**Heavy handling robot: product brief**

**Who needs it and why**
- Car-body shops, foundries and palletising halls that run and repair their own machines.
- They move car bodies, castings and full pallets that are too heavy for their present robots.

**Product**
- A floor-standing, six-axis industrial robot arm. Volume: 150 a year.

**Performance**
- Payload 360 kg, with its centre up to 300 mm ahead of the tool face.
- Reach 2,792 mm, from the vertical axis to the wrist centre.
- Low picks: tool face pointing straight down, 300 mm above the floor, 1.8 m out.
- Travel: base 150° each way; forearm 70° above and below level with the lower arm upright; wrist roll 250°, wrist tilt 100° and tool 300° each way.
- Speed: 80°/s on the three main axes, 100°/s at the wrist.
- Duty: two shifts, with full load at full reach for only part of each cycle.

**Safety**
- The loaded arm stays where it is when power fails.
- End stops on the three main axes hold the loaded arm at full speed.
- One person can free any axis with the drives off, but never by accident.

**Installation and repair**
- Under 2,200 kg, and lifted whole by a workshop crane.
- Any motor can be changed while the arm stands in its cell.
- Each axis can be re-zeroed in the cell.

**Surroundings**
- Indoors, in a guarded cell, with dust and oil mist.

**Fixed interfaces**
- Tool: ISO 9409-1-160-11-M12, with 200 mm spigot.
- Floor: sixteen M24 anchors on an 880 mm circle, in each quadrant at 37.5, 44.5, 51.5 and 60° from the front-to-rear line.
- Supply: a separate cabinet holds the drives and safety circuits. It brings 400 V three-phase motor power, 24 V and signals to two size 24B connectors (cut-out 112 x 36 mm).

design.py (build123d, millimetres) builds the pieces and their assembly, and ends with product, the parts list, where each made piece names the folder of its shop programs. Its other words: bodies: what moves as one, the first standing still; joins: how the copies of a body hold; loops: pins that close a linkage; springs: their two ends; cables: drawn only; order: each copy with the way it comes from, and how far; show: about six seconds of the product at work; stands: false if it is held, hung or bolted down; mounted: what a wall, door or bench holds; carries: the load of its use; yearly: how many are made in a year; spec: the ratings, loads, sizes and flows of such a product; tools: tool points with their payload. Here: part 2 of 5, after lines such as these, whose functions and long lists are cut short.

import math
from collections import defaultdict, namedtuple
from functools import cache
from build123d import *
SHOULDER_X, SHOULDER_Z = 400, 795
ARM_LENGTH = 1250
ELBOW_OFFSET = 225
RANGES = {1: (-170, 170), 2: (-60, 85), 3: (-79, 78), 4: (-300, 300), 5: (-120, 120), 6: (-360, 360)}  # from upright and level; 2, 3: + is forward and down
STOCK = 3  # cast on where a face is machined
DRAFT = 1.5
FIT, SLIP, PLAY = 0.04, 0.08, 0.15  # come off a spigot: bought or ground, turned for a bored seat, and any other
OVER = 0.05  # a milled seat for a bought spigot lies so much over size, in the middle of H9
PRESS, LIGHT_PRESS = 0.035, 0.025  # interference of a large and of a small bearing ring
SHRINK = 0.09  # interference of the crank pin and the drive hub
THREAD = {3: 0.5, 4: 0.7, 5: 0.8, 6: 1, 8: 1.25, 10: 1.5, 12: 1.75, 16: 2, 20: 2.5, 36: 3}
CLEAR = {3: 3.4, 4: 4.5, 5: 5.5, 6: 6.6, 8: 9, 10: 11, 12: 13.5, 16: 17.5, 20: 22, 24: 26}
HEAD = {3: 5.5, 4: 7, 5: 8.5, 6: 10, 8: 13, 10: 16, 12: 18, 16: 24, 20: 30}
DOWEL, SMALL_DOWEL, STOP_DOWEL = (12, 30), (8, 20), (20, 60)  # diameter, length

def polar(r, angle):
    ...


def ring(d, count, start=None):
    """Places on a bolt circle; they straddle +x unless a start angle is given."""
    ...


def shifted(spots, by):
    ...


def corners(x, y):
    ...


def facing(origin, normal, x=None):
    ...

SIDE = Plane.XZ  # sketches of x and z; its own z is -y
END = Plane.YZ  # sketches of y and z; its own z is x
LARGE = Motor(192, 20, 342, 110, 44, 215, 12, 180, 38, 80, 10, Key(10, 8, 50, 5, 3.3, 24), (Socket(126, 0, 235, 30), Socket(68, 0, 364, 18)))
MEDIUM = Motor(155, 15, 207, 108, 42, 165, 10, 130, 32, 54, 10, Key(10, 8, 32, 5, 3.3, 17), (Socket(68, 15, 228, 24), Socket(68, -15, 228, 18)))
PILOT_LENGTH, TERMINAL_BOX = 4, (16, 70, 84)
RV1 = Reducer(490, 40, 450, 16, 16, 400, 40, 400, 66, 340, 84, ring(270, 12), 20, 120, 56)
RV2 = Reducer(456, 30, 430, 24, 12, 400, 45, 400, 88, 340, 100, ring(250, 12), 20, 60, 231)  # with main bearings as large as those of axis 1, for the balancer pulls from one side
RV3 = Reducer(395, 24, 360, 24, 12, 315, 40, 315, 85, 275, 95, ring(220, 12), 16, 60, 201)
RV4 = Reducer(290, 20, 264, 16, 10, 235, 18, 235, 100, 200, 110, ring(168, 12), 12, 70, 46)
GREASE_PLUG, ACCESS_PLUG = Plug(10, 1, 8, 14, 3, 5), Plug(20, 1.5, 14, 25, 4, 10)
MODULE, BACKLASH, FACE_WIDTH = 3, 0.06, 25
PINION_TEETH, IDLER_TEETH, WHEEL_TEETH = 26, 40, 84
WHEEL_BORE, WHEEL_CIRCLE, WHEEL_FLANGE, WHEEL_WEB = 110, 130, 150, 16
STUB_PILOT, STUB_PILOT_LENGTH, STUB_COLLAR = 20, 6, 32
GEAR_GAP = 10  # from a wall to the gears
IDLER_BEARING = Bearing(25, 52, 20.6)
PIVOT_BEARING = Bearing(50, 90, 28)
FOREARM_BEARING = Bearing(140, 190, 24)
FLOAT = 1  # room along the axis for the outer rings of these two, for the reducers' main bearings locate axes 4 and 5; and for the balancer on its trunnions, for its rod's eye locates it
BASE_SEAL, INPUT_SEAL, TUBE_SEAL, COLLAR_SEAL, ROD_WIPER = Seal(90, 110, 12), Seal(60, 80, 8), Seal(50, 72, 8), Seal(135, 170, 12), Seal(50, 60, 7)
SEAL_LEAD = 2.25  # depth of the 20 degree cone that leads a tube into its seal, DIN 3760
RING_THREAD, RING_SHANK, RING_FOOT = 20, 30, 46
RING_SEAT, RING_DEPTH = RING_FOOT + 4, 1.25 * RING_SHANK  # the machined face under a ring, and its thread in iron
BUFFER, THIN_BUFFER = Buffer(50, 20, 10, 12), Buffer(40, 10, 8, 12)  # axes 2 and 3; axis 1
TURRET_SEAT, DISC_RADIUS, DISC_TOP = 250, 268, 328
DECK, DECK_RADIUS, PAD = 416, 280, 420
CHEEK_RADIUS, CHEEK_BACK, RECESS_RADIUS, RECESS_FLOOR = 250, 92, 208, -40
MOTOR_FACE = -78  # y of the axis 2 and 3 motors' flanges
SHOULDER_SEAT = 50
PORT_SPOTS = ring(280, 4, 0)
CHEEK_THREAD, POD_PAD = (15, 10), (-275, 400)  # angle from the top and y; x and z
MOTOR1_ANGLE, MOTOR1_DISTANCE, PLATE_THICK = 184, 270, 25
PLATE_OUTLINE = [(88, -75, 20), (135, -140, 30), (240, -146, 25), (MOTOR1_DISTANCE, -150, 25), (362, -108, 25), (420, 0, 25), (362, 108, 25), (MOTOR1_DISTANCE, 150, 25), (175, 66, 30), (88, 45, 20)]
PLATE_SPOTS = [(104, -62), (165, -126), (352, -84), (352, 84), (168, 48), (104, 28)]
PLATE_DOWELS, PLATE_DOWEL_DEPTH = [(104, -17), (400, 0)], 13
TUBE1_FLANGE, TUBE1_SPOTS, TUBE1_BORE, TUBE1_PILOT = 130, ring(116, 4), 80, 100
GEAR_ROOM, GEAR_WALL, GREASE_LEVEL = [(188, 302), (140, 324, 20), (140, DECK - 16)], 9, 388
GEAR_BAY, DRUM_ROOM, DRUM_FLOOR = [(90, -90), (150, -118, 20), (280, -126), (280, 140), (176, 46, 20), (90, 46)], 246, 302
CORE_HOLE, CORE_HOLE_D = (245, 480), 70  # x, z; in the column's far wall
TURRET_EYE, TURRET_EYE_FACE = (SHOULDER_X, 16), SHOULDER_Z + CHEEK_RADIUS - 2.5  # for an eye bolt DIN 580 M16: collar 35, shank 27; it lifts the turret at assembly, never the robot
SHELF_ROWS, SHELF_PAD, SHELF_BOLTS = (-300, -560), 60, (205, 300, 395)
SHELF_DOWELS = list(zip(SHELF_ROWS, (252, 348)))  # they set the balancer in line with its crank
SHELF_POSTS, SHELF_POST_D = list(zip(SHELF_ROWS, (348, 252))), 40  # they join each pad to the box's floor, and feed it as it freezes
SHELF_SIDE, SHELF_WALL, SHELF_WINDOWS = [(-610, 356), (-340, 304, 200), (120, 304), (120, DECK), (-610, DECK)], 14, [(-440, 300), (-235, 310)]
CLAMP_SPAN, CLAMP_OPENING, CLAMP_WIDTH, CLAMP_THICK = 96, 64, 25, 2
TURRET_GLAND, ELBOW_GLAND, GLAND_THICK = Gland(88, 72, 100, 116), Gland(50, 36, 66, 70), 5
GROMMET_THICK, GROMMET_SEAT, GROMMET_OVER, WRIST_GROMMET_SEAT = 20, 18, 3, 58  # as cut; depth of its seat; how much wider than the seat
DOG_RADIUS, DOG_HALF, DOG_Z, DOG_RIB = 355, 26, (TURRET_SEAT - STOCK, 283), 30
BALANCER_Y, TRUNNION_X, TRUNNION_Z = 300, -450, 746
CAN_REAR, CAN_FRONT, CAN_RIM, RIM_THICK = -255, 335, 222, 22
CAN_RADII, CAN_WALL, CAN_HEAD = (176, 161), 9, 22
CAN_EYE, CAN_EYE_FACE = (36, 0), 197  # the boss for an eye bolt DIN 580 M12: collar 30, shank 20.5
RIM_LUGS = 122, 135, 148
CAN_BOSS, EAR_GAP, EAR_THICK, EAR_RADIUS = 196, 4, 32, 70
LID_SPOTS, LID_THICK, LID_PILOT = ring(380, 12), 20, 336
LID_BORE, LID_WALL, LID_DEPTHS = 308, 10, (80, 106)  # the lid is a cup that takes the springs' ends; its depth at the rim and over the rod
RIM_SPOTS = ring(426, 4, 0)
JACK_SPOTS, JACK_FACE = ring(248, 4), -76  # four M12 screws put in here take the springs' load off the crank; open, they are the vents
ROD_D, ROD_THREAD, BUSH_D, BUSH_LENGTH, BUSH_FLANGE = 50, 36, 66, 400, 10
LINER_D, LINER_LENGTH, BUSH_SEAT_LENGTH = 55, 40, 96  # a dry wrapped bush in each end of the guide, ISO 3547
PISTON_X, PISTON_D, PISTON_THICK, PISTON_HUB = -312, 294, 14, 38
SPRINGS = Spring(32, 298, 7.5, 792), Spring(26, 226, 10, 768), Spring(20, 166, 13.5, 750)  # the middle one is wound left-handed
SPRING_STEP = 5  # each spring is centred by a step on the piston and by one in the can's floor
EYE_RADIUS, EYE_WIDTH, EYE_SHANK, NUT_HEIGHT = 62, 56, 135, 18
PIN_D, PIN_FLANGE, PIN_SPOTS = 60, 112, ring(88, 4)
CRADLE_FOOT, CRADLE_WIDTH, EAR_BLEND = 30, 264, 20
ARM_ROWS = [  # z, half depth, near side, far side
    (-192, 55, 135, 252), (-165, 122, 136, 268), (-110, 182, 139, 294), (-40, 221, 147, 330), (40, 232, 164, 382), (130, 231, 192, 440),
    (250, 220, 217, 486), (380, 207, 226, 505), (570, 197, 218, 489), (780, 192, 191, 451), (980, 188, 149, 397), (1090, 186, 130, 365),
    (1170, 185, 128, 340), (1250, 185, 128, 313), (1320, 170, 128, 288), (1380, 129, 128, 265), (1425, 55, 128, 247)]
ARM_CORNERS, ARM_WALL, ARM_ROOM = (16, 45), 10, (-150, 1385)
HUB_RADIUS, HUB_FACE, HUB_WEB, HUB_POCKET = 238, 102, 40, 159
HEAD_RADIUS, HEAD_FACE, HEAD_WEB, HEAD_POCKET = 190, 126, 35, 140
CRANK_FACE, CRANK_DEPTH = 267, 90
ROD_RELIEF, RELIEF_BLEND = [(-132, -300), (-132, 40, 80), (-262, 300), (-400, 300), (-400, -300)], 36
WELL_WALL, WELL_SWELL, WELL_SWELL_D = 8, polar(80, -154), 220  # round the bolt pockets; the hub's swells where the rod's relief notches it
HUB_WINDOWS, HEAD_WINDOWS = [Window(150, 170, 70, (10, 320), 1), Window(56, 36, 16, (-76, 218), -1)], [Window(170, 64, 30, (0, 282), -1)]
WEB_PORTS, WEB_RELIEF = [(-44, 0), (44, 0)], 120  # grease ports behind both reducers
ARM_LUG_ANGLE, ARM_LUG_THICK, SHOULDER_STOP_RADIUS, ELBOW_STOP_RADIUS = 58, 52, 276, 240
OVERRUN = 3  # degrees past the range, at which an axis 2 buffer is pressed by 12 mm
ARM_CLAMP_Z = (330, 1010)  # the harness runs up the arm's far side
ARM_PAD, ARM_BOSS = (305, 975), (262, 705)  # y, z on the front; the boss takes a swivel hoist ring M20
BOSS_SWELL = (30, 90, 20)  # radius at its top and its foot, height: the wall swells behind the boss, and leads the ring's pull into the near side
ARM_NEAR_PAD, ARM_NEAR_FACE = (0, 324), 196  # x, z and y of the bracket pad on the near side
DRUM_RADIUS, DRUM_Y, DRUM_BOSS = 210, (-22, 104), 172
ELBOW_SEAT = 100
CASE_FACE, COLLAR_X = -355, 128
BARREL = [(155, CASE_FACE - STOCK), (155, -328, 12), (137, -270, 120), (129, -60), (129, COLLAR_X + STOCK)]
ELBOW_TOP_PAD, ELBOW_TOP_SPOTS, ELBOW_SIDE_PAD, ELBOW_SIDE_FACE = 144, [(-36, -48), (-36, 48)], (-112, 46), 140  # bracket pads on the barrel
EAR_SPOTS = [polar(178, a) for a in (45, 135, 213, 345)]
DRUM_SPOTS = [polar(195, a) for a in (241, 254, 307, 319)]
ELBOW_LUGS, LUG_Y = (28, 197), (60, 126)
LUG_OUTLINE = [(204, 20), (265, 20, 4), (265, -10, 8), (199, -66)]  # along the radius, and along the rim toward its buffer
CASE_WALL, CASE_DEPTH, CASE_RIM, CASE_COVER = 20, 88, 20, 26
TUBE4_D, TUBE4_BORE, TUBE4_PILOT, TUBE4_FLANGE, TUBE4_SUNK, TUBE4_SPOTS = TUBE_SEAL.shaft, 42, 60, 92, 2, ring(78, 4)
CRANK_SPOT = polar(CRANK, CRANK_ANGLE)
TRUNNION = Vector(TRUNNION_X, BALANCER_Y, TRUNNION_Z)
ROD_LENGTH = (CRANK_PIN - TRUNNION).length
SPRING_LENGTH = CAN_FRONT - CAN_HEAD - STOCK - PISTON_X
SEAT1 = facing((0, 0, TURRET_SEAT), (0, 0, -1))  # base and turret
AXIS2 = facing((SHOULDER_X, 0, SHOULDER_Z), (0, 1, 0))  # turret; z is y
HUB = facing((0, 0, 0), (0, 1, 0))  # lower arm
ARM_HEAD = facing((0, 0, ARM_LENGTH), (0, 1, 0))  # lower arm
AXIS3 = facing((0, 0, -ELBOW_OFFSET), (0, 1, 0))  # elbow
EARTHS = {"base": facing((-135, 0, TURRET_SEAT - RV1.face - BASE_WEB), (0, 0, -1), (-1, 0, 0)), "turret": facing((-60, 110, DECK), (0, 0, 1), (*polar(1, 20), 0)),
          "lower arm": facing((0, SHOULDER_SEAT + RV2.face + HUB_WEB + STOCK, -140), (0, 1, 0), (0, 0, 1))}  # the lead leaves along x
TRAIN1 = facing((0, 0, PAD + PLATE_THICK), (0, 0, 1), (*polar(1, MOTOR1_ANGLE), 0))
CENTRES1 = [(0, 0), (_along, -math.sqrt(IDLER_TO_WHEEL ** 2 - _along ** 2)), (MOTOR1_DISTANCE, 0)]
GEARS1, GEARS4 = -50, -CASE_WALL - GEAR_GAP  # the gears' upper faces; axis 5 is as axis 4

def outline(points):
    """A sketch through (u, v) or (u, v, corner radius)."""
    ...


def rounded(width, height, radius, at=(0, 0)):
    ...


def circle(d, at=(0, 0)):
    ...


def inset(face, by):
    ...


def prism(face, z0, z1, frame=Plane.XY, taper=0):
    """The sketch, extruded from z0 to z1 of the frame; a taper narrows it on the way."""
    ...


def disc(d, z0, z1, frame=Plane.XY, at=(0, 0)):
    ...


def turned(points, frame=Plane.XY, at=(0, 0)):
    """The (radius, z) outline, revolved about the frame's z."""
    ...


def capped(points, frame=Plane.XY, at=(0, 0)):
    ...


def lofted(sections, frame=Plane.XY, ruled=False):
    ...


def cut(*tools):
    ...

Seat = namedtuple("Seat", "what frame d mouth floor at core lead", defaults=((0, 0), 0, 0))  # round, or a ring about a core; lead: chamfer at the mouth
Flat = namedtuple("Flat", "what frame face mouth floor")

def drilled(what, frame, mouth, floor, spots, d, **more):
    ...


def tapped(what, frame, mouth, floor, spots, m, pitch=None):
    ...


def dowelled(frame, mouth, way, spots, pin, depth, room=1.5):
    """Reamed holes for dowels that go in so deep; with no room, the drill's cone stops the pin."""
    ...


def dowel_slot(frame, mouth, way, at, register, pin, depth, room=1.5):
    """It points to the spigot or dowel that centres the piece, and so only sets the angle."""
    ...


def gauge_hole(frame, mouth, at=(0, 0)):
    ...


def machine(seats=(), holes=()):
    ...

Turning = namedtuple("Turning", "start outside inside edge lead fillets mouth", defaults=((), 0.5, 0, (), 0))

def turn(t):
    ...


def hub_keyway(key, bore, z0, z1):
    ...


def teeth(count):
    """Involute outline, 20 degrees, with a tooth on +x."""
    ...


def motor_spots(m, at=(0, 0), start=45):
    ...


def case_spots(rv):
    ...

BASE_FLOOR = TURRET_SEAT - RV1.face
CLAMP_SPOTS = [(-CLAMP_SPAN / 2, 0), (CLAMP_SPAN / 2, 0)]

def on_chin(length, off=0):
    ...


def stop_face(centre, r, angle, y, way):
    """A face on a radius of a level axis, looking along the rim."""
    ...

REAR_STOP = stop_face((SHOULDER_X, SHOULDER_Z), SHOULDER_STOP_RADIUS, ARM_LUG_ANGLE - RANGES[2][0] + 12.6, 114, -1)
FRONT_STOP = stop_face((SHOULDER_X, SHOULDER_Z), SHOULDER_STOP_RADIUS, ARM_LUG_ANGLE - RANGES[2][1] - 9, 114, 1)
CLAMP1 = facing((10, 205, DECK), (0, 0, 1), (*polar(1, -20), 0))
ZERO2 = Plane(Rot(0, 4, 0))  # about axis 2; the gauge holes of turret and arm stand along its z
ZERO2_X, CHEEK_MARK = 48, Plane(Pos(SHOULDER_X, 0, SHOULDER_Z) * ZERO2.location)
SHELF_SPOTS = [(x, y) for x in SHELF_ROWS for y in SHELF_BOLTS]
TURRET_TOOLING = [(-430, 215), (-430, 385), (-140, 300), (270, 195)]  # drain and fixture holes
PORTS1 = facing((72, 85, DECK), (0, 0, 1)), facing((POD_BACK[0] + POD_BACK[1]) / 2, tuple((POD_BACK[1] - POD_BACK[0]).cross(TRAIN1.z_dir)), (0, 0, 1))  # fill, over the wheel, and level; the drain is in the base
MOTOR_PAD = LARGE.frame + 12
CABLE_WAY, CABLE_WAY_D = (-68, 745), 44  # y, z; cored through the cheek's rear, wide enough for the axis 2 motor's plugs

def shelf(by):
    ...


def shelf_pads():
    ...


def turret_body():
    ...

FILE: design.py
@cache
def turret_rooms():
    seat = TURRET_SEAT + RV1.back + 2
    bay = lambda more, z0, z1: prism(inset(outline(GEAR_BAY), -more) if more else outline(GEAR_BAY), z0 - TRAIN1.origin.Z, z1 - TRAIN1.origin.Z, TRAIN1)
    drum = capped([(DRUM_ROOM, DRUM_FLOOR, 14), (DRUM_ROOM, DECK - 16, 14)])
    with BuildPart() as gears:
        add(capped([(RV1.spigot / 2 - STOCK, TURRET_SEAT - STOCK), (RV1.spigot / 2 - STOCK, seat - STOCK), (GEAR_ROOM[0][0], seat - STOCK), *GEAR_ROOM]))
        add(bay(0, TURRET_SEAT, DECK) & drum)
        add([disc(d, -96, 0, TRAIN1, at) & disc(900, -96, STOCK - PLATE_THICK, TRAIN1) for d, at in zip((138, 98), CENTRES1[1:])])
        add(prism(outline([(150, -100, 20), (270, -118, 20), (334, -64, 20), (384, 0, 20), (334, 64, 20), (270, 120, 20), (190, 36, 20)]), -68, STOCK - PLATE_THICK, TRAIN1))
        add(disc(TUBE1_PILOT - 2 * STOCK, DECK - 20, PAD + STOCK))
    # the dry room round them runs up the column, and opens to the far side and to the balancer's box
    with BuildPart() as room:
        add(drum)
        add(prism(outline([(-40, 0), (-40, 262, 20), (60, 254), (300, 170, 20), (300, -172, 20), (100, -172)]), DISC_TOP + 18, DECK - 16))
        cut(prism(outline([on_chin(-30, 42), on_chin(150, 42), (500, DRUM_FLOOR - 2), (230, DRUM_FLOOR - 2)]), -300, 300, SIDE))
        column = prism(outline([(128, 380), on_chin(44, 42), on_chin(150, 42), on_chin(175, 20), on_chin(340, 20), (165, 700)]), 44, -CHEEK_BACK + 16, SIDE)
        ribs = [prism(outline(points), 40, depth, SIDE) for points, depth in (([(128, 380), (172, 380), (184, 708), (166, 708)], 102), ([on_chin(175, 20), on_chin(340, 20), on_chin(340, 41), on_chin(175, 41)], 108))]
        add([hollow - capped([(CHEEK_RADIUS - 11, -300), (CHEEK_RADIUS - 11, 25), (CHEEK_RADIUS - 3, 40), (CHEEK_RADIUS - 3, 300)], AXIS2) for hollow in (column, *ribs)])
        cut(prism(outline([(-400, -400), (400, -400), (400, -156), (-400, -292)]), TURRET_SEAT, DECK))
        (r0, z0), (r1, z1, bend), _ = GEAR_ROOM
        cut(capped([(r0 + GEAR_WALL + 14, z0 - 1), (r1 + GEAR_WALL, z1 + GEAR_WALL - 2, bend), (r1 + GEAR_WALL, DECK)]), bay(GEAR_WALL, TURRET_SEAT, DECK))
        add([disc(CORE_HOLE_D, 20 - CHEEK_BACK, -CHEEK_BACK, SIDE, CORE_HOLE), disc(60, DRUM_ROOM - 10, DISC_RADIUS + 10, facing((0, 0, 358), (*polar(1, 122), 0), (0, 0, 1)))])
    with BuildPart() as pocket:
        add(capped([(INPUT_SEAL.shaft / 2 + 5, MOTOR_FACE - STOCK), (INPUT_SEAL.shaft / 2 + 5, -52), (80, -52, 8), (84, -24, 8), (224, -24, 10), (224, 2, 10),
                    (RV2.spigot / 2 - STOCK, SHOULDER_SEAT - RV2.back + 1), (RV2.spigot / 2 - STOCK, SHOULDER_SEAT + STOCK), (RV2.flange / 2 + 6, SHOULDER_SEAT + STOCK), (RV2.flange / 2 + 8, CHEEK_BACK)], AXIS2))
        add(prism(rounded(66, 40, 16, (CHEEK_RADIUS, 0)), 28, 70, Plane(AXIS2.location * Rot(0, 0, 30))))
    with BuildPart() as box:
        add([shelf(SHELF_WALL), *[disc(64, SHELF_SIDE[1][1] - 1, DECK - 50, at=p) for p in SHELF_WINDOWS]])
        cut(disc(2 * DISC_RADIUS - 6, TURRET_SEAT, PAD), prism(rounded(200, 500, 1, (60, BALANCER_Y)), TURRET_SEAT, PAD), *shelf_pads())
        cut(*[disc(SHELF_POST_D, TURRET_SEAT, DECK, at=p) for p in SHELF_POSTS])
    return gears.part + room.part + pocket.part + box.part + disc(CABLE_WAY_D, 120, 215, END, CABLE_WAY)


def motor_seats(axis):
    return [Seat("motor pilot", axis, LARGE.pilot + OVER, MOTOR_FACE, MOTOR_FACE + PILOT_LENGTH + 2, lead=1),
            Seat("seal seat", axis, INPUT_SEAL.outside, MOTOR_FACE + PILOT_LENGTH + 2, SEAL_Y + INPUT_SEAL.width, lead=1)]


SEAL_Y = MOTOR_FACE + 10
TURRET_SEATS = [
    Seat("axis 1 flange face", SEAT1, 2 * DISC_RADIUS + 8, STOCK + 1, 0, core=380),
    Seat("axis 1 spigot seat", SEAT1, RV1.spigot + OVER, 0, -RV1.back - 2, core=350, lead=1),
    Flat("motor plate face", TRAIN1, inset(outline(PLATE_OUTLINE), -3), STOCK + 1 - PLATE_THICK, -PLATE_THICK),
    *[Flat("cradle pads", Plane.XY, rounded(SHELF_PAD + 24, 274, 12, (x, BALANCER_Y)), PAD + STOCK + 1, PAD) for x in SHELF_ROWS],
    Seat("tube face", Plane.XY, TUBE1_FLANGE + 12, PAD + STOCK + 1, PAD),
    Seat("tube seat", Plane.XY, TUBE1_PILOT, PAD, DECK - 17, lead=1),
    Seat("eye's face", Plane.XY, 38, TURRET_EYE_FACE + STOCK + 1, TURRET_EYE_FACE, TURRET_EYE),
    Seat("axis 2 flange face", AXIS2, RV2.flange + 6, SHOULDER_SEAT + STOCK + 1, SHOULDER_SEAT, core=RV2.spigot - 20),
    Seat("axis 2 spigot seat", AXIS2, RV2.spigot + OVER, SHOULDER_SEAT, SHOULDER_SEAT - RV2.back - 2, core=RV2.spigot - 44, lead=1),
    Flat("motor face", AXIS2, rounded(MOTOR_PAD + 14, MOTOR_PAD + 14, 14), MOTOR_FACE - STOCK - 1, MOTOR_FACE),
    *motor_seats(AXIS2)]
TURRET_HOLES = [
    *tapped("axis 1 reducer", SEAT1, 0, -34, case_spots(RV1), RV1.screw),
    *tapped("motor plate", TRAIN1, -PLATE_THICK, -PLATE_THICK - 18, PLATE_SPOTS, 10),
    *tapped("cradle", Plane.XY, PAD, DECK - 36, SHELF_SPOTS, 20),
    *dowelled(Plane.XY, PAD, -1, SHELF_DOWELS, DOWEL, DOWEL[1] / 2),
    *tapped("guard tube", Plane.XY, PAD, PAD - 14, TUBE1_SPOTS, 6),
    *tapped("harness clamp", CLAMP1, 0, -12, CLAMP_SPOTS, 6),
    *drilled("drains", Plane.XY, DECK + 1, SHELF_SIDE[1][1] - 1, TURRET_TOOLING, 8.5),
    *[h for port in PORTS1 for h in drilled("axis 1 grease ports", port, 0, -44, [(0, 0)], 9, tap=GREASE_PLUG.d, tap_depth=12, pitch=GREASE_PLUG.pitch)],
    *tapped("earth", EARTHS["turret"], 0, -13, [(0, 0)], 6),
    *tapped("axis 2 reducer", AXIS2, SHOULDER_SEAT, SHOULDER_SEAT - 28, case_spots(RV2), RV2.screw),
    *tapped("axis 2 motor", AXIS2, MOTOR_FACE, MOTOR_FACE + 23, motor_spots(LARGE), LARGE.screw),
    *tapped("grease ports", AXIS2, RECESS_FLOOR, -17, PORT_SPOTS, 10, 1),
    *[h for stop in (FRONT_STOP, REAR_STOP) for h in tapped("buffers", stop, 0, -BUFFER.stud - 3, [(0, 0)], BUFFER.thread)],
    *dowelled(TRAIN1, -PLATE_THICK, -1, PLATE_DOWELS, DOWEL, PLATE_DOWEL_DEPTH),
    *gauge_hole(END, DOG_RADIUS, (0, sum(DOG_Z) / 2)),
    *gauge_hole(CHEEK_MARK, CHEEK_RADIUS + 22, (ZERO2_X, 70)),
    *tapped("bracket thread", Plane(Pos(SHOULDER_X, 0, SHOULDER_Z) * Rot(0, CHEEK_THREAD[0], 0)), CHEEK_RADIUS, CHEEK_RADIUS - 14, [(0, CHEEK_THREAD[1])], 12),
    *tapped("lifting eye", Plane.XY, TURRET_EYE_FACE, TURRET_EYE_FACE - 30, [TURRET_EYE], 16)]


@cache
def make_turret():
    with BuildPart() as turret:
        add(turret_body())
        cut(turret_rooms())
        machine(TURRET_SEATS, TURRET_HOLES)
    return turret.part


def stub_seats(train, z, spots):
    return [Seat("idler seats", train, STUB_PILOT, z, z + STUB_PILOT_LENGTH + 0.5, p, lead=0.5) for p in spots]


PLATE_SEATS = [Seat("motor pilot", Plane.XY, LARGE.pilot + OVER, 0, -PILOT_LENGTH - 1, CENTRES1[2], lead=1), *stub_seats(Plane.XY, -PLATE_THICK, CENTRES1[1:2])]
PLATE_SLOT = dowel_slot(Plane.XY, -PLATE_THICK, 1, PLATE_DOWELS[1], PLATE_DOWELS[0], DOWEL, DOWEL[1] - PLATE_DOWEL_DEPTH)
PLATE_HOLES = [*drilled("bolts", Plane.XY, 0, -PLATE_THICK - 1, PLATE_SPOTS, CLEAR[10]),
               *tapped("motor", Plane.XY, 0, -PLATE_THICK - 4, motor_spots(LARGE, CENTRES1[2], 0), LARGE.screw),
               *tapped("idler", Plane.XY, 0, -PLATE_THICK + 3, CENTRES1[1:2], 10),
               *dowelled(Plane.XY, -PLATE_THICK, 1, PLATE_DOWELS[:1], DOWEL, DOWEL[1] - PLATE_DOWEL_DEPTH)]


def plate_sketch():
    with BuildSketch() as plate:
        add(outline(PLATE_OUTLINE))
        with Locations(CENTRES1[2]):
            Circle(47, mode=Mode.SUBTRACT)
    return plate.sketch


@cache
def make_motor_plate():
    with BuildPart() as plate:
        extrude(plate_sketch(), -PLATE_THICK)
        machine([*PLATE_SEATS, PLATE_SLOT], PLATE_HOLES)
    return plate.part


TUBE_FLANGE = 8


def guard_tube(d, bore, flange, length, pilot, gland):
    return Turning(-length, [(d, length - 16), (pilot - SLIP, 16), (flange, TUBE_FLANGE)], [(bore, length + TUBE_FLANGE - GROMMET_SEAT), (gland.seat, GROMMET_SEAT)], 1, SEAL_LEAD)


def gland_spots(gland):
    return ring(gland.circle, 4, 0)


def tube_holes(spots, gland):
    return [*drilled("screws", Plane.XY, TUBE_FLANGE, -1, spots, CLEAR[6]), *tapped("gland", Plane.XY, TUBE_FLANGE, -2, gland_spots(gland), 6)]


TUBE1 = guard_tube(BASE_SEAL.shaft, TUBE1_BORE, TUBE1_FLANGE, PAD - BASE_FLOOR + 26, TUBE1_PILOT, TURRET_GLAND)
TUBE4 = guard_tube(TUBE4_D, TUBE4_BORE, TUBE4_FLANGE, CASE_DEPTH + CASE_COVER - TUBE4_SUNK + RV4.face + 1, TUBE4_PILOT, ELBOW_GLAND)
TUBE1_HOLES, TUBE4_HOLES = tube_holes(TUBE1_SPOTS, TURRET_GLAND), tube_holes(TUBE4_SPOTS, ELBOW_GLAND)


def turned_piece(turning, holes=(), seats=()):
    with BuildPart() as piece:
        turn(turning)
        machine(seats, holes)
    return piece.part


@cache
def make_turret_tube():
    return turned_piece(TUBE1, TUBE1_HOLES)


@cache
def make_elbow_tube():
    return turned_piece(TUBE4, TUBE4_HOLES)


def gland_sketch(gland):
    with BuildSketch() as plate:
        RectangleRounded(gland.side, gland.side, 9, rotation=45)
        Circle(gland.opening / 2, mode=Mode.SUBTRACT)
        with Locations(*gland_spots(gland)):
            Circle(CLEAR[6] / 2, mode=Mode.SUBTRACT)
    return plate.sketch


@cache
def make_turret_gland():
    with BuildPart() as plate:
        extrude(gland_sketch(TURRET_GLAND), GLAND_THICK)
    return plate.part


@cache
def make_elbow_gland():
    with BuildPart() as plate:
        extrude(gland_sketch(ELBOW_GLAND), GLAND_THICK)
    return plate.part


CLAMP_BEND, CLAMP_TAIL = 3, 10


@cache
def make_harness_clamp():
    w, t, r, end = CLAMP_OPENING / 2, CLAMP_THICK, CLAMP_BEND, CLAMP_SPAN / 2 + CLAMP_TAIL
    half = [(end, 0), (end, t), (w + t, t, r), (w + t, CLAMP_OPENING + t, r + t)], [(w, CLAMP_OPENING, r), (w, 0, r + t)]
    flip = lambda points: [(-x, *rest) for x, *rest in points[::-1]]
    with BuildPart() as clamp:
        extrude(SIDE.location * outline([*half[0], *flip(half[0]), *flip(half[1]), *half[1]]), CLAMP_WIDTH / 2, both=True)
        cut(*[disc(CLEAR[6], -1, t + 1, at=p) for p in CLAMP_SPOTS])
    return clamp.part


# ================================================================ gears
def blank(count):
    return MODULE * (count + 2)


def pinion(m, top):
    """It sits against the motor shaft's shoulder; its teeth are a little wider than the idler's."""
    below = m.shaft_length + 1 + top - FACE_WIDTH - 1
    return Turning(-m.shaft_length - 1, [*([(58, below)] if below > 0 else []), (blank(PINION_TEETH), FACE_WIDTH + 1 + min(below, 0) + 1), (58, -top - 1 - PILOT_LENGTH - 1)],
                   [(m.shaft, m.shaft_length - PILOT_LENGTH)])


LARGE_PINION, PINION = pinion(LARGE, GEARS1), pinion(MEDIUM, GEARS4)

IDLER = Turning(-FACE_WIDTH, [(blank(IDLER_TEETH), FACE_WIDTH)], [(IDLER_BEARING.outside - LIGHT_PRESS, IDLER_BEARING.width + 2), (IDLER_BEARING.outside - 6, FACE_WIDTH - IDLER_BEARING.width - 2)])
WHEEL = Turning(-FACE_WIDTH, [(blank(WHEEL_TEETH), FACE_WIDTH)], [(210, FACE_WIDTH - WHEEL_WEB), (WHEEL_BORE, WHEEL_WEB)])
WRIST_WHEEL_BORE, WRIST_WHEEL_WEB, WRIST_WHEEL_FLANGE, WRIST_WHEEL_SPOTS = 32, 13, 80, ring(62, 6, 0)
WRIST_WHEEL = Turning(-FACE_WIDTH, [(blank(WHEEL_TEETH), FACE_WIDTH)], [(WRIST_WHEEL_BORE, WRIST_WHEEL_WEB), (WRIST_WHEEL_FLANGE + 4, FACE_WIDTH - WRIST_WHEEL_WEB)])
WHEEL_SPOTS = ring(WHEEL_CIRCLE, 6)
WHEEL_HOLES = drilled("screws", Plane.XY, 0, -WHEEL_WEB - 1, WHEEL_SPOTS, CLEAR[8], sink=17.9)
WRIST_WHEEL_HOLES = [*drilled("lightening", Plane.XY, 0, -FACE_WIDTH - 1, ring(150, 6), 40),
                     *drilled("screws", Plane.XY, -FACE_WIDTH, WRIST_WHEEL_WEB - FACE_WIDTH + 1, WRIST_WHEEL_SPOTS, CLEAR[8], sink=17.9)]
IDLER_SEAT = FACE_WIDTH - IDLER_BEARING.width - 2  # how far the bearing lies below the idler's upper face


def toothed(turning):
    """From and to, along z, of the widest step."""
    z, widest = turning.start, max(d for d, _ in turning.outside)
    for d, length in turning.outside:
        if d == widest:
            return z, z + length
        z += length


def gear(turning, count, holes=(), key=None):
    z0, z1 = toothed(turning)
    core = blank(count) - 5 * MODULE
    with BuildPart() as piece:
        turn(turning._replace(outside=[(min(d, core), length) for d, length in turning.outside]))
        if key:
            cut(hub_keyway(key, turning.inside[0][0], turning.start, 0))
        machine(holes=holes)
        add(prism(Face(teeth(count).outer_wire(), [circle(core - 4).outer_wire()]), z0, z1))
    return piece.part


@cache
def make_large_pinion():
    return gear(LARGE_PINION, PINION_TEETH, key=LARGE.key)


@cache
def make_pinion():
    return gear(PINION, PINION_TEETH, key=MEDIUM.key)


@cache
def make_idler():
    return gear(IDLER, IDLER_TEETH)


@cache
def make_centre_wheel():
    return gear(WHEEL, WHEEL_TEETH, WHEEL_HOLES)


@cache
def make_wrist_wheel():
    return gear(WRIST_WHEEL, WHEEL_TEETH, WRIST_WHEEL_HOLES)


def stub(gap):
    journal = IDLER_BEARING.width - 0.3
    return Turning(-gap - IDLER_SEAT - journal, [(IDLER_BEARING.bore - 0.02, journal), (STUB_COLLAR, gap + IDLER_SEAT), (STUB_PILOT - FIT, STUB_PILOT_LENGTH)],
                   [(CLEAR[10], journal + gap + IDLER_SEAT + STUB_PILOT_LENGTH)])


STUB, LONG_STUB = stub(GEAR_GAP), stub(-GEARS1 - PLATE_THICK)
CAP_THICK = 8
END_CAP = Turning(0, [(48, CAP_THICK)])
END_CAP_HOLES = drilled("screw", Plane.XY, CAP_THICK, -1, [(0, 0)], CLEAR[10], sink=22.4)


@cache
def make_idler_stub():
    return turned_piece(STUB)


@cache
def make_long_idler_stub():
    return turned_piece(LONG_STUB)


@cache
def make_end_cap():
    return turned_piece(END_CAP, END_CAP_HOLES)


# ================================================================ balancer
EAR_IN, EAR_OUT = CAN_BOSS + EAR_GAP, CAN_BOSS + EAR_GAP + EAR_THICK
EARS = [facing(TRUNNION, (0, s, 0)) for s in (1, -1)]
CAN_SIDES = [facing((0, 0, 0), (0, s, 0)) for s in (1, -1)]
CRADLE_TOOLING_Z, CRADLE_TOOLING_Y = [(x, y) for x in (-345, -515) for y in (230, 370)], [(-36, 105), (36, 105)]


@cache
def cradle_body():
    low, foot, top = PAD + 4, PAD + CRADLE_FOOT + 2, TRUNNION_Z + EAR_RADIUS
    side = [(-112, low), (-112, foot), (-86, foot, EAR_BLEND), (1 - EAR_RADIUS, TRUNNION_Z), (EAR_RADIUS - 1, TRUNNION_Z), (116, foot, EAR_BLEND), (140, foot), (140, low)]
    half = [(CRADLE_WIDTH / 2, low), (CRADLE_WIDTH / 2, low + 28, 80), (EAR_OUT - 3, 590, 60), (EAR_OUT - 3, top), (EAR_IN, top), (EAR_IN, 604, 50), (86, 458, 40)]
    with BuildPart() as cradle:
        with BuildSketch(SIDE):
            add(outline([(TRUNNION_X + x, *rest) for x, *rest in side]))
            with Locations((TRUNNION_X, TRUNNION_Z)):
                Circle(EAR_RADIUS - 0.5)
        extrude(amount=-2 * BALANCER_Y)
        add(prism(outline([(BALANCER_Y + y, *rest) for y, *rest in half] + [(BALANCER_Y - y, *rest) for y, *rest in half[::-1]]), -600, -300, END), mode=Mode.INTERSECT)
        add([disc(PIN_FLANGE + 6, EAR_IN + 10, EAR_OUT + STOCK, ear) for ear in EARS])
        add(prism(rounded(SHELF_ROWS[0] - SHELF_ROWS[1] + 54, CRADLE_WIDTH, 20, (sum(SHELF_ROWS) / 2, BALANCER_Y)), low, foot))
        add([prism(rounded(50, 240, 16, (x, BALANCER_Y)), PAD - STOCK, low + 1) for x in SHELF_ROWS])
    return cradle.part


CRADLE_SEATS = [
    *[Flat("feet", Plane.XY, rounded(74, 264, 12, (x, BALANCER_Y)), PAD - STOCK - 1, PAD) for x in SHELF_ROWS],
    *[Seat("spot faces", Plane.XY, 34, PAD + CRADLE_FOOT + EAR_BLEND / 2, PAD + CRADLE_FOOT, p) for p in SHELF_SPOTS],
    *[Seat("pin faces", ear, PIN_FLANGE + 12, EAR_OUT + STOCK + 1, EAR_OUT) for ear in EARS],
    *[Seat("pin bores", ear, PIN_D, EAR_OUT, EAR_IN - 1, lead=1) for ear in EARS]]
CRADLE_SLOT = dowel_slot(Plane.XY, PAD, 1, SHELF_DOWELS[1], SHELF_DOWELS[0], DOWEL, DOWEL[1] / 2)
CRADLE_HOLES = [*drilled("bolts", Plane.XY, PAD + CRADLE_FOOT, PAD - 1, SHELF_SPOTS, CLEAR[20]),
                *dowelled(Plane.XY, PAD, 1, SHELF_DOWELS[:1], DOWEL, DOWEL[1] / 2),
                *[h for ear in EARS for h in tapped("pins", ear, EAR_OUT, EAR_OUT - 20, PIN_SPOTS, 10)],
                *drilled("drains", Plane.XY, 472, PAD, CRADLE_TOOLING_Z, 8),
                *[h for s in (1, -1) for h in drilled("fixture holes", facing(TRUNNION, (0, s, 0), (s, 0, 0)), EAR_OUT, EAR_IN - 14, CRADLE_TOOLING_Y, 8)]]


@cache
def make_cradle():
    with BuildPart() as cradle:
        add(cradle_body())
        machine([*CRADLE_SEATS, CRADLE_SLOT], CRADLE_HOLES)
    return cradle.part


LID_FACE = 406
BUSH_SEAT = CAN_FRONT - BUSH_SEAT_LENGTH + 16
SPRING_SEAT = PISTON_X + SPRING_LENGTH


@cache
def can_body():
    rim = CAN_REAR + RIM_THICK
    with BuildPart() as can:
        add(capped([(LID_FACE / 2, CAN_REAR - STOCK), (LID_FACE / 2 + 1, CAN_REAR + 1), (CAN_RIM, CAN_REAR + 1), (CAN_RIM - 1, rim, 6), (CAN_RADII[0] + 4, rim + 52, 70), (CAN_RADII[0], -120), (CAN_RADII[1], CAN_FRONT, 34), (62, CAN_FRONT + 3, 8), (56, CAN_FRONT + 16)], END))
        add([capped([(72, 120), (62, CAN_BOSS + STOCK)], side) for side in CAN_SIDES])
        cut(*[capped([(PIVOT_BEARING.outside / 2 - 9, CAN_BOSS - PIVOT_BEARING.width + 2, 3), (PIVOT_BEARING.outside / 2 - STOCK, CAN_BOSS + STOCK)], side) for side in CAN_SIDES])
        add(capped([(27, 160), (21, CAN_EYE_FACE + STOCK, 2)], at=CAN_EYE))
        add([capped([(11, CAN_REAR + 1), (10, rim - 6, 3)], END, polar(CAN_RIM - 3, a)) for a in RIM_LUGS])
    return can.part


@cache
def can_rooms():
    with BuildPart() as room:
        seats = [p for k, s in enumerate(SPRINGS[1:]) for p in ((s.outer / 2 + 3, SPRING_SEAT + k * SPRING_STEP), (s.outer / 2 + 2, SPRING_SEAT + (k + 1) * SPRING_STEP))]
        flare = [(LID_PILOT / 2 - STOCK, CAN_REAR + 22, 6), (179, CAN_REAR + 42, 14), (CAN_RADII[0] - CAN_WALL + 3, CAN_REAR + 84, 60)]
        add(capped([(LID_PILOT / 2 - STOCK, CAN_REAR - STOCK), *flare, (CAN_RADII[0] - CAN_WALL, -120), (CAN_RADII[1] - CAN_WALL, SPRING_SEAT, 4), *seats, (54, seats[-1][1], 6), (48, BUSH_SEAT - STOCK),
                    (BUSH_D / 2 - STOCK, BUSH_SEAT - STOCK), (BUSH_D / 2 - STOCK, CAN_FRONT + 16)], END))
        cut(*[disc(110, CAN_BOSS - PIVOT_BEARING.width - CAN_WALL - 1, CAN_BOSS, side) for side in CAN_SIDES], disc(40, CAN_EYE_FACE - 40, CAN_EYE_FACE, at=CAN_EYE))
    return room.part


BUSH_FACE = CAN_FRONT + 16 - STOCK
CAN_SEATS = [
    Seat("lid face", END, LID_FACE + 6, CAN_REAR - STOCK - 1, CAN_REAR, core=310),
    Seat("lid pilot", END, LID_PILOT, CAN_REAR, CAN_REAR + 10, core=290, lead=1),
    Seat("eye's face", Plane.XY, 50, CAN_EYE_FACE + STOCK + 1, CAN_EYE_FACE, CAN_EYE),
    Seat("bush face", END, 124, BUSH_FACE + STOCK + 1, BUSH_FACE),
    Seat("bush bore", END, BUSH_D, BUSH_FACE, BUSH_SEAT - STOCK - 1, lead=1),
    *[Seat("boss faces", side, 134, CAN_BOSS + STOCK + 1, CAN_BOSS) for side in CAN_SIDES],
    *[Seat("bearing seats", side, PIVOT_BEARING.outside - PRESS, CAN_BOSS, CAN_BOSS - PIVOT_BEARING.width, lead=1) for side in CAN_SIDES],
    *[Seat("reliefs", side, PIVOT_BEARING.outside - 12, CAN_BOSS - PIVOT_BEARING.width, CAN_BOSS - PIVOT_BEARING.width - 1.5) for side in CAN_SIDES]]
BUSH_SPOTS = ring(88, 4)
CAN_HOLES = [*tapped("lid", END, CAN_REAR, CAN_REAR + 23, LID_SPOTS, 12),
             *drilled("fixture holes", END, CAN_REAR + 1, CAN_REAR + 44, RIM_SPOTS, 8),
             *tapped("bush", END, BUSH_FACE, BUSH_FACE - 15, BUSH_SPOTS, 8),
             *tapped("lifting eye", Plane.XY, CAN_EYE_FACE, CAN_EYE_FACE - 24, [CAN_EYE], 12)]


@cache
def make_can():
    with BuildPart() as can:
        add(can_body())
        cut(can_rooms())
        machine(CAN_SEATS, CAN_HOLES)
    return can.part


JACK_END = JACK_FACE - 32


def lid_cup(out):
    return [(LID_BORE / 2 - 1 + out, -LID_DEPTHS[0] - out, 8 + out), (50, -LID_DEPTHS[1] - out, 100), (20, -LID_DEPTHS[1] - out)]


@cache
def lid_body():
    with BuildPart() as lid:
        cup = [(LID_BORE / 2 + LID_WALL + 2, -LID_THICK - STOCK, 6), *lid_cup(LID_WALL)]
        add(capped([(LID_PILOT / 2 + 2, 7), (LID_PILOT / 2 + STOCK, STOCK), (CAN_RIM - 5, STOCK), (CAN_RIM - 6, -LID_THICK - STOCK, 2), *cup]))
        add([capped([(17, JACK_FACE - 6), (15, JACK_END, 2)], at=p) for p in JACK_SPOTS])
    return lid.part


def lid_rooms():
    with BuildPart() as room:
        add(capped([(LID_BORE / 2 + 1, 7), *lid_cup(0)]))
        cut(*[capped([(17, JACK_END), (14, JACK_FACE + STOCK, 2)], at=p) for p in JACK_SPOTS])
    return room.part


LID_SEATS = [Seat("face and spigot", Plane.XY, 2 * CAN_RIM, 8, 0, core=LID_PILOT - 2 * PLAY), Seat("bolt face", Plane.XY, 2 * CAN_RIM, -LID_THICK - STOCK - 1, -LID_THICK, core=354),
             *[Seat("piston's stops", Plane.XY, 34, JACK_FACE + STOCK + 1, JACK_FACE, p) for p in JACK_SPOTS]]
LID_HOLES = [*drilled("bolts", Plane.XY, 0, -LID_THICK - 1, LID_SPOTS, CLEAR[12]), *tapped("jack screws", Plane.XY, JACK_END, JACK_FACE + STOCK + 1, JACK_SPOTS, 12)]


@cache
def make_can_lid():
    with BuildPart() as lid:
        add(lid_body())
        cut(lid_rooms())
        machine(LID_SEATS, LID_HOLES)
    return lid.part


ROD_START, ROD_END = PISTON_X - PISTON_THICK - NUT_HEIGHT - 2, ROD_LENGTH - EYE_SHANK + 50
ROD_RELIEF_D, ROD_RELIEF_WIDTH = 31.5, 6
ROD_SHOULDERS = PISTON_X + PISTON_HUB - PISTON_THICK, ROD_LENGTH - EYE_SHANK
ROD = Turning(0, [(ROD_THREAD, ROD_SHOULDERS[0] - ROD_START - ROD_RELIEF_WIDTH), (ROD_RELIEF_D, ROD_RELIEF_WIDTH), (ROD_D - 0.05, ROD_SHOULDERS[1] - ROD_SHOULDERS[0]),
                  (ROD_RELIEF_D, ROD_RELIEF_WIDTH), (ROD_THREAD, ROD_END - ROD_SHOULDERS[1] - ROD_RELIEF_WIDTH)], edge=1.5)
PISTON = Turning(-PISTON_THICK, [(PISTON_D, PISTON_THICK), *[(s.outer - 2 * s.wire - 2, high) for s, high in zip(SPRINGS, (SPRING_STEP, SPRING_STEP, PISTON_HUB - PISTON_THICK - 2 * SPRING_STEP))]], edge=1)
PISTON_HOLES = tapped("rod", Plane.XY, PISTON_HUB - PISTON_THICK, -PISTON_THICK - 6, [(0, 0)], ROD_THREAD)
BUSH_BORE, WIPER_Z = ROD_D + 2, BUSH_FLANGE - ROD_WIPER.width
LINER_Z = -BUSH_LENGTH + 1, WIPER_Z - LINER_LENGTH - 1
BUSH = Turning(-BUSH_LENGTH, [(BUSH_D - 1, BUSH_LENGTH - BUSH_FACE + BUSH_SEAT), (BUSH_D - SLIP, BUSH_FACE - BUSH_SEAT), (106, BUSH_FLANGE)],
               [(LINER_D, LINER_LENGTH + 1), (BUSH_BORE, LINER_Z[1] - LINER_Z[0] - LINER_LENGTH), (LINER_D, LINER_LENGTH + 1), (ROD_WIPER.outside, ROD_WIPER.width)])
BUSH_HOLES = drilled("screws", Plane.XY, BUSH_FLANGE, -1, BUSH_SPOTS, CLEAR[8])
TRUNNION_PIN = Turning(CAN_BOSS - PIVOT_BEARING.width + 0.5, [(PIVOT_BEARING.bore - 0.02, PIVOT_BEARING.width - 0.5 + FLOAT), (PIN_D - SLIP, EAR_OUT - CAN_BOSS - FLOAT), (PIN_FLANGE, 14)], edge=1)
TRUNNION_PIN_HOLES = drilled("screws", Plane.XY, EAR_OUT + 14, EAR_OUT - 1, PIN_SPOTS, CLEAR[10])
BEARING_Y = BALANCER_Y - PIVOT_BEARING.width / 2
CRANK_PIN_SHAPE = Turning(CRANK_FACE - CRANK_DEPTH + 2, [(PIN_D + SHRINK, CRANK_DEPTH - 2), (PIN_D + 8, BEARING_Y - CRANK_FACE - 3), (PIN_D, 3), (PIVOT_BEARING.bore - 0.02, PIVOT_BEARING.width - 0.5)], edge=1)
CRANK_PIN_END = BEARING_Y + PIVOT_BEARING.width - 0.5
CRANK_PIN_HOLES = tapped("cap screw", Plane.XY, CRANK_PIN_END, CRANK_PIN_END - 26, [(0, 0)], 12)
PIN_CAP = Turning(0, [(PIN_D, 8)], [(CLEAR[12], 8)])


@cache
def make_rod():
    return turned_piece(ROD)


@cache
def make_piston():
    return turned_piece(PISTON, PISTON_HOLES)


@cache
def make_guide_bush():
    return turned_piece(BUSH, BUSH_HOLES)


@cache
def make_trunnion_pin():
    return turned_piece(TRUNNION_PIN, TRUNNION_PIN_HOLES)


@cache
def make_crank_pin():
    return turned_piece(CRANK_PIN_SHAPE, CRANK_PIN_HOLES)


@cache
def make_pin_cap():
    return turned_piece(PIN_CAP)


def eye_sketch():
    with BuildSketch() as eye:
        Circle(EYE_RADIUS)
        add(outline([(0, -30), (0, 30), (-EYE_SHANK, 30), (-EYE_SHANK, -30)]))
        fillet([v for v in eye.vertices() if v.X > -EYE_SHANK + 1 and abs(v.Y) > 1], 30)
    return eye.sketch


EYE_SEATS = [Seat("bearing seat", Plane.XY, PIVOT_BEARING.outside - PRESS, EYE_WIDTH / 2, -PIVOT_BEARING.width / 2, lead=1),
             Seat("bore", Plane.XY, PIVOT_BEARING.outside - 10, -PIVOT_BEARING.width / 2, -EYE_WIDTH / 2 - 0.5)]
LOCK_SPOT = (-EYE_SHANK + 28, 0)
EYE_HOLES = [*tapped("rod", END, -EYE_SHANK, -EYE_SHANK + 56, [(0, 0)], ROD_THREAD), *tapped("locking screw", Plane.XY, EYE_WIDTH / 2, ROD_THREAD / 2 - 3, [LOCK_SPOT], 8)]


@cache
def make_rod_eye():
    with BuildPart() as eye:
        extrude(eye_sketch(), EYE_WIDTH / 2, both=True)
        machine(EYE_SEATS, EYE_HOLES)
    return eye.part


def spring(s):
    with BuildPart() as coil:
        with BuildSketch():
            Circle(s.outer / 2)
            Circle(s.outer / 2 - s.wire, mode=Mode.SUBTRACT)
        extrude(amount=SPRING_LENGTH)
    return coil.part


@cache
def make_outer_spring():
    return spring(SPRINGS[0])


@cache
def make_middle_spring():
    return spring(SPRINGS[1])


@cache
def make_inner_spring():
    return spring(SPRINGS[2])


# ================================================================ lower arm
def arm_row(z):
    """Half depth, near and far side at z, on smooth curves through the rows."""
    k = max(i for i, row in enumerate(ARM_ROWS[:-1]) if row[0] <= z)
    rate = lambda i, n: (ARM_ROWS[i + 1][n] - ARM_ROWS[i][n]) / (ARM_ROWS[i + 1][0] - ARM_ROWS[i][0])

    def slope(i, n):
        p, q = rate(max(i - 1, 0), n), rate(min(i, len(ARM_ROWS) - 2), n)
        return 2 * p * q / (p + q) if p * q > 0 else 0

    h = ARM_ROWS[k + 1][0] - ARM_ROWS[k][0]
    t = (z - ARM_ROWS[k][0]) / h
    return [(1 + 2 * t) * (1 - t) ** 2 * ARM_ROWS[k][n] + t * (1 - t) ** 2 * h * slope(k, n) + t * t * (3 - 2 * t) * ARM_ROWS[k + 1][n] + t * t * (t - 1) * h * slope(k + 1, n) for n in (1, 2, 3)]


def arm_section(half, near, far, radii):
    """Both broad sides are crowned, for draft from the middle."""
    crown, (r_near, r_far) = half * math.tan(math.radians(DRAFT)), radii
    return outline([(0, near), (half, near + crown, r_near), (half, far - crown, r_far), (0, far), (-half, far - crown, r_far), (-half, near + crown, r_near)])


def rod_relief(more):
    """Its floor is blended above the crank, where the arm's load passes; below, the rod's eye needs the corner"""
    plain = prism(inset(outline(ROD_RELIEF), -more) if more else outline(ROD_RELIEF), -CRANK_FACE + 2 + more, -600, SIDE)
    with BuildPart() as relief:
        add(plain)
        fillet(relief.edges().group_by(Axis.Y)[0], RELIEF_BLEND - more)
        add(plain.split(Plane.XY, Keep.BOTTOM))
    return relief.part


def can_relief(more):
    """A dent in the arm's back clears the can's nose while the rear buffer gives"""
    arm = Pos(SHOULDER_X, 0, SHOULDER_Z) * Rot(0, RANGES[2][0] - OVERRUN, 0)
    rod = (arm * Pos(CRANK_SPOT[0], BALANCER_Y, CRANK_SPOT[1])).position - TRUNNION
    can = Pos(TRUNNION) * Rot(0, -math.degrees(math.atan2(rod.Z, rod.X)), 0)
    return arm.inverse() * can * capped([(CAN_RADII[1] + 8 + more, CAN_FRONT - 180), (CAN_RADII[1] + 2 + more, CAN_FRONT + 3 + more, 36 + more)], END)


def far_side(z):
    """A pad on the arm's far side; its y runs up the arm."""
    slope = arm_row(z + 1)[2] - arm_row(z)[2]
    return Plane((0, round(arm_row(z)[2]) + STOCK, z), (-1, 0, 0), (0, 1, -slope))


ARM_CLAMPS = [far_side(z) for z in ARM_CLAMP_Z]
ARM_LUG = stop_face((0, 0), SHOULDER_STOP_RADIUS - 12, ARM_LUG_ANGLE, 0, 1)
# The elbow's lugs meet these buffers half a degree past each end of the range, before wrist or gear case meet the arm.
ELBOW_STOPS = [stop_face((0, ARM_LENGTH), ELBOW_STOP_RADIUS, lug - end - way * 10.8, 106, way) for lug, end, way in zip(ELBOW_LUGS, RANGES[3][::-1], (1, -1))]
PAD_X, BOSS_X = 200, 210
BOSS_BACK = BOSS_X - RING_DEPTH - STOCK


@cache
def arm_body():
    heights = [-192, -180, -162, -135, -100, -55, *range(0, 1251, 78), 1300, 1342, 1375, 1400, 1415, 1425]
    with BuildPart() as arm:
        add(lofted([(z, arm_section(*arm_row(z), ARM_CORNERS)) for z in heights]))
        add(capped([(HUB_RADIUS, HUB_FACE - STOCK), (HUB_RADIUS, 160, 60), (204, 258, 20)], HUB))
        ramp = [(HUB_FACE + 14, HUB_RADIUS - 6, HUB_RADIUS - 6, 0), (170, 212, 244, -26), (205, 196, 262, -52), (240, 170, 290, -92)]
        add(lofted([(y, Face(Wire([Edge.make_ellipse(a, b)])).moved(Pos(0, up))) for y, a, b, up in [(y, a + (k == 0), b, up) for k, (y, a, b, up) in enumerate(ramp)]], HUB) & prism(rounded(600, 500, 1, (0, -290)), 0, 300, HUB))
        cut(turned([(HEAD_RADIUS - 10, 100), (252, 100), (250, 147, 6), (HEAD_RADIUS - 10, 147)], ARM_HEAD))
        add(capped([(HEAD_RADIUS, HEAD_FACE - STOCK), (HEAD_RADIUS, 215, 40), (168, 250, 10)], ARM_HEAD))
        cut(rod_relief(0), can_relief(0))
        add(capped([(64, 150, 8), (60, CRANK_FACE + STOCK)], HUB, (CRANK_SPOT[0], -CRANK_SPOT[1])))
        add(prism(rounded(88, BUFFER.d + 16, 4, (146, 0)), -18, ARM_LUG_THICK - 18, ARM_LUG))
        add([prism(rounded(92, BUFFER.d, 4, (21, 0)), 0, -30, stop) for stop in ELBOW_STOPS])
        add([prism(rounded(CLAMP_SPAN + 34, CLAMP_WIDTH + 14, 8), -8, 0, pad, taper=20) for pad in ARM_CLAMPS])
        add(prism(rounded(64, 64, 6, ARM_PAD), PAD_X - 30, PAD_X, END, taper=3))
        add(capped([(27, BOSS_X - 30), (RING_SEAT / 2, BOSS_X + STOCK, 2)], END, ARM_BOSS))
        add(prism(rounded(92, 30, 6, ARM_NEAR_PAD), -ARM_NEAR_FACE - 28, -ARM_NEAR_FACE, SIDE, taper=3))
    return arm.part


HUB_SEAT, HEAD_SEAT, WEB_MIDDLE = SHOULDER_SEAT + RV2.face, ELBOW_SEAT + RV3.face, 15


@cache
def arm_rooms():
    def section(z):
        half, near, far = arm_row(z)
        lean = abs(arm_row(z + 1)[0] - half)
        return arm_section(half - ARM_WALL * math.hypot(1, lean), near + ARM_WALL, far - ARM_WALL - 2, (6, ARM_CORNERS[1] - ARM_WALL))

    heights = [ARM_ROOM[0], -125, -90, -45, *range(10, 1261, 78), 1300, 1335, 1365, ARM_ROOM[1]]
    crank = (CRANK_SPOT[0], -CRANK_SPOT[1])
    with BuildPart() as room:
        add(lofted([(z, section(z)) for z in heights]))
        cut(rod_relief(ARM_WALL + 2), can_relief(ARM_WALL + 1), capped([(264, 100), (262, 159), (200, 161), (196, HEAD_SEAT + 8), (160, HEAD_SEAT + 10), (156, HEAD_SEAT + HEAD_WEB + STOCK + 1)], ARM_HEAD),
            capped([(260, 100), (256, 158), (188, 160), (170, HUB_SEAT + HUB_WEB + STOCK + 1)], HUB))
        add(turned([(150, 198), (166, 198), (185, 162), (222, 162, 10), (194, 242, 10), (150, 242)], HUB))
        add(turned([(200, 176), (238, 176, 8), (264, 218, 8), (264, 246), (200, 246)], HUB) & prism(rounded(210, 200, 20, (0, -250)), 0, 300, HUB))
        add(turned([(HEAD_POCKET - 4, HEAD_SEAT + 41), (156, HEAD_SEAT + 39), (160, HEAD_SEAT + 10), (176, HEAD_SEAT + 10, 6), (163, HEAD_SEAT + 47, 4), (HEAD_POCKET - 4, HEAD_SEAT + 47)], ARM_HEAD))
        # each bolt pocket is a well, whose wall ties the arm's far side to the web and closes the box against twist
        cut(disc(WELL_SWELL_D, HUB_SEAT, 490, HUB, WELL_SWELL))
        for axis, rv, seat, web, pocket, out, windows in ((HUB, RV2, HUB_SEAT, HUB_WEB, HUB_POCKET, 490, HUB_WINDOWS), (ARM_HEAD, RV3, HEAD_SEAT, HEAD_WEB, HEAD_POCKET, 400, HEAD_WINDOWS)):
            middle = math.hypot(*rv.out_spots[0]) - HEAD[rv.out_screw]
            ways = [prism(rounded(w.width, w.height, w.corner, w.at), axis.origin.Z, axis.origin.Z + w.way * 2 * pocket) for w in windows]
            cut(capped([(pocket + WELL_WALL, seat), (pocket + 3 + WELL_WALL, out)], axis) - ways)
            add(capped([(middle - 6, seat + WEB_MIDDLE), (middle, seat + web + STOCK), (pocket, seat + web + STOCK), (pocket + 3, out)], axis))
        behind = ARM_HEAD.to_local_coords((ELBOW_STOPS[0].origin + ELBOW_STOPS[1].origin) / 2)  # the wall is doubled under the axis 3 buffers
        cut(disc(116, 100, CRANK_FACE + STOCK, HUB, crank), capped([(76, 150), (50, 173)], ARM_HEAD, (behind.X, behind.Y)))
        cut(capped([(BOSS_SWELL[0], BOSS_BACK), (BOSS_SWELL[1], BOSS_BACK + BOSS_SWELL[2])], END, ARM_BOSS))
        add(disc(PIN_D - 2 * STOCK, CRANK_FACE - CRANK_DEPTH + STOCK, CRANK_FACE + STOCK, HUB, crank))
        for axis, rv, face, seat, rim in ((HUB, RV2, HUB_FACE, HUB_SEAT, HUB_RADIUS), (ARM_HEAD, RV3, HEAD_FACE, HEAD_SEAT, HEAD_RADIUS)):
            add(capped([(rim - 15, face - STOCK), (rim - 17, seat - 8, 10), (rv.out / 2 - STOCK, seat - 8), (rv.out / 2 - STOCK, seat - STOCK), (WEB_RELIEF / 2 + 3, seat - STOCK), (WEB_RELIEF / 2, seat + 2)], axis))
    return room.part


ARM_SEATS = [
    Seat("hub face", HUB, 2 * HUB_RADIUS + 2, HUB_FACE - STOCK - 1, HUB_FACE, core=420),
    Seat("axis 2 seat", HUB, RV2.out + OVER, HUB_SEAT - 8, HUB_SEAT, core=WEB_RELIEF - 4, lead=1),
    Seat("head face", ARM_HEAD, 2 * HEAD_RADIUS + 6, HEAD_FACE - STOCK - 1, HEAD_FACE, core=330),
    Seat("axis 3 seat", ARM_HEAD, RV3.out + OVER, HEAD_SEAT - 8, HEAD_SEAT, core=WEB_RELIEF - 4, lead=1),
    *[Seat("hub spot faces", HUB, 33, HUB_SEAT + HUB_WEB + STOCK + 1, HUB_SEAT + HUB_WEB, p) for p in RV2.out_spots],
    *[Seat("head spot faces", ARM_HEAD, 27, HEAD_SEAT + HEAD_WEB + STOCK + 1, HEAD_SEAT + HEAD_WEB, p) for p in RV3.out_spots],
    Seat("hoist ring face", END, RING_SEAT + 6, BOSS_X + STOCK + 1, BOSS_X, ARM_BOSS),
    Seat("crank face", HUB, 124, CRANK_FACE + STOCK + 1, CRANK_FACE, (CRANK_SPOT[0], -CRANK_SPOT[1])),
    Seat("crank pin bore", HUB, PIN_D, CRANK_FACE, CRANK_FACE - CRANK_DEPTH, (CRANK_SPOT[0], -CRANK_SPOT[1]), lead=1)]

ARM_HOLES = [
    *drilled("axis 2 bolts", HUB, HUB_SEAT, HUB_SEAT + HUB_WEB + 1, RV2.out_spots, CLEAR[RV2.out_screw]),
    *drilled("axis 3 bolts", ARM_HEAD, HEAD_SEAT, HEAD_SEAT + HEAD_WEB + 1, RV3.out_spots, CLEAR[RV3.out_screw]),
    *[h for axis, seat in ((HUB, HUB_SEAT), (ARM_HEAD, HEAD_SEAT)) for h in tapped("grease ports", axis, seat + WEB_MIDDLE, seat, WEB_PORTS, 10, 1)],
    # through these a key reaches the screw on each motor's shaft, so that the motor comes off with the arm in place
    *[h for axis, seat in ((HUB, HUB_SEAT), (ARM_HEAD, HEAD_SEAT)) for h in tapped("access holes", axis, seat + WEB_MIDDLE, seat - 2, [(0, 0)], ACCESS_PLUG.d, ACCESS_PLUG.pitch)],
    *tapped("earth", EARTHS["lower arm"], 0, -13, [(0, 0)], 6),
    *tapped("bracket pad", END, PAD_X, PAD_X - 12, shifted(corners(18, 18), ARM_PAD), 8),
    *tapped("near bracket pad", SIDE, -ARM_NEAR_FACE, -ARM_NEAR_FACE - 10, shifted([(-30, 0), (30, 0)], ARM_NEAR_PAD), 6),
    *tapped("hoist ring", END, BOSS_X, BOSS_BACK - 2 * THREAD[RING_THREAD], [ARM_BOSS], RING_THREAD),
    *[h for pad in ARM_CLAMPS for h in tapped("harness clamps", pad, 0, -18, CLAMP_SPOTS, 6)],
    *gauge_hole(ZERO2, math.sqrt(HUB_RADIUS ** 2 - ZERO2_X ** 2), (ZERO2_X, 120)),
    *gauge_hole(END, HEAD_RADIUS, (HEAD_FACE + 14, ARM_LENGTH)),
    *[h for stop in ELBOW_STOPS for h in tapped("buffers", stop, 0, -BUFFER.stud - 3, [(0, 0)], BUFFER.thread)]]


@cache
def make_lower_arm():
    with BuildPart() as arm:
        add(arm_body())
        cut(arm_rooms())
        machine(ARM_SEATS, ARM_HOLES)
    return arm.part


# ================================================================ elbow
BEARING_X = COLLAR_X - FLOAT - FOREARM_BEARING.width
BARREL_SEAT, CASE_SPOTS = CASE_FACE + RV4.thick, case_spots(RV4)


@cache
def elbow_body():
    with BuildPart() as elbow:
        add(capped(BARREL, END))
        add(capped([(DRUM_BOSS - 2, MOTOR_FACE - STOCK), (DRUM_BOSS + 2, DRUM_Y[0], 10), (DRUM_RADIUS, DRUM_Y[0], 6), (DRUM_RADIUS, DRUM_Y[1], 3)], AXIS3))
        add(prism(outline([(-300, -90), (-150, -330), (0, -ELBOW_OFFSET), (0, -60), (-300, -60)]), -12, 12, SIDE))
        add([disc(34, CASE_FACE + 2, CASE_FACE + 20, END, p) for p in EAR_SPOTS] + [disc(34, CASE_FACE + 2, CASE_FACE + 20, END, (0.9 * y, 0.9 * z)) for y, z in EAR_SPOTS])
        add([disc(32, -70, 0, AXIS3, (x, -z)) for x, z in DRUM_SPOTS[2:]])
        add([prism(outline([(r, way * t, *bend) for r, t, *bend in LUG_OUTLINE]), *LUG_Y, Plane(AXIS3.location * Rot(0, 0, -a))) for a, way in zip(ELBOW_LUGS, (1, -1))])
        cut(disc(270, COLLAR_X + STOCK, 300, END))
        cut(capped([(DRUM_BOSS + 4, -140), (DRUM_BOSS + 1, MOTOR_FACE - STOCK)], AXIS3))
        add(prism(rounded(34, 132, 5, (ELBOW_TOP_SPOTS[0][0], 0)), 90, ELBOW_TOP_PAD))
        add(prism(rounded(88, 50, 5, ELBOW_SIDE_PAD), 100, ELBOW_SIDE_FACE, SIDE))
        add(prism(rounded(22, 26, 3, (112, -12)), 110, 137, SIDE))
    return elbow.part
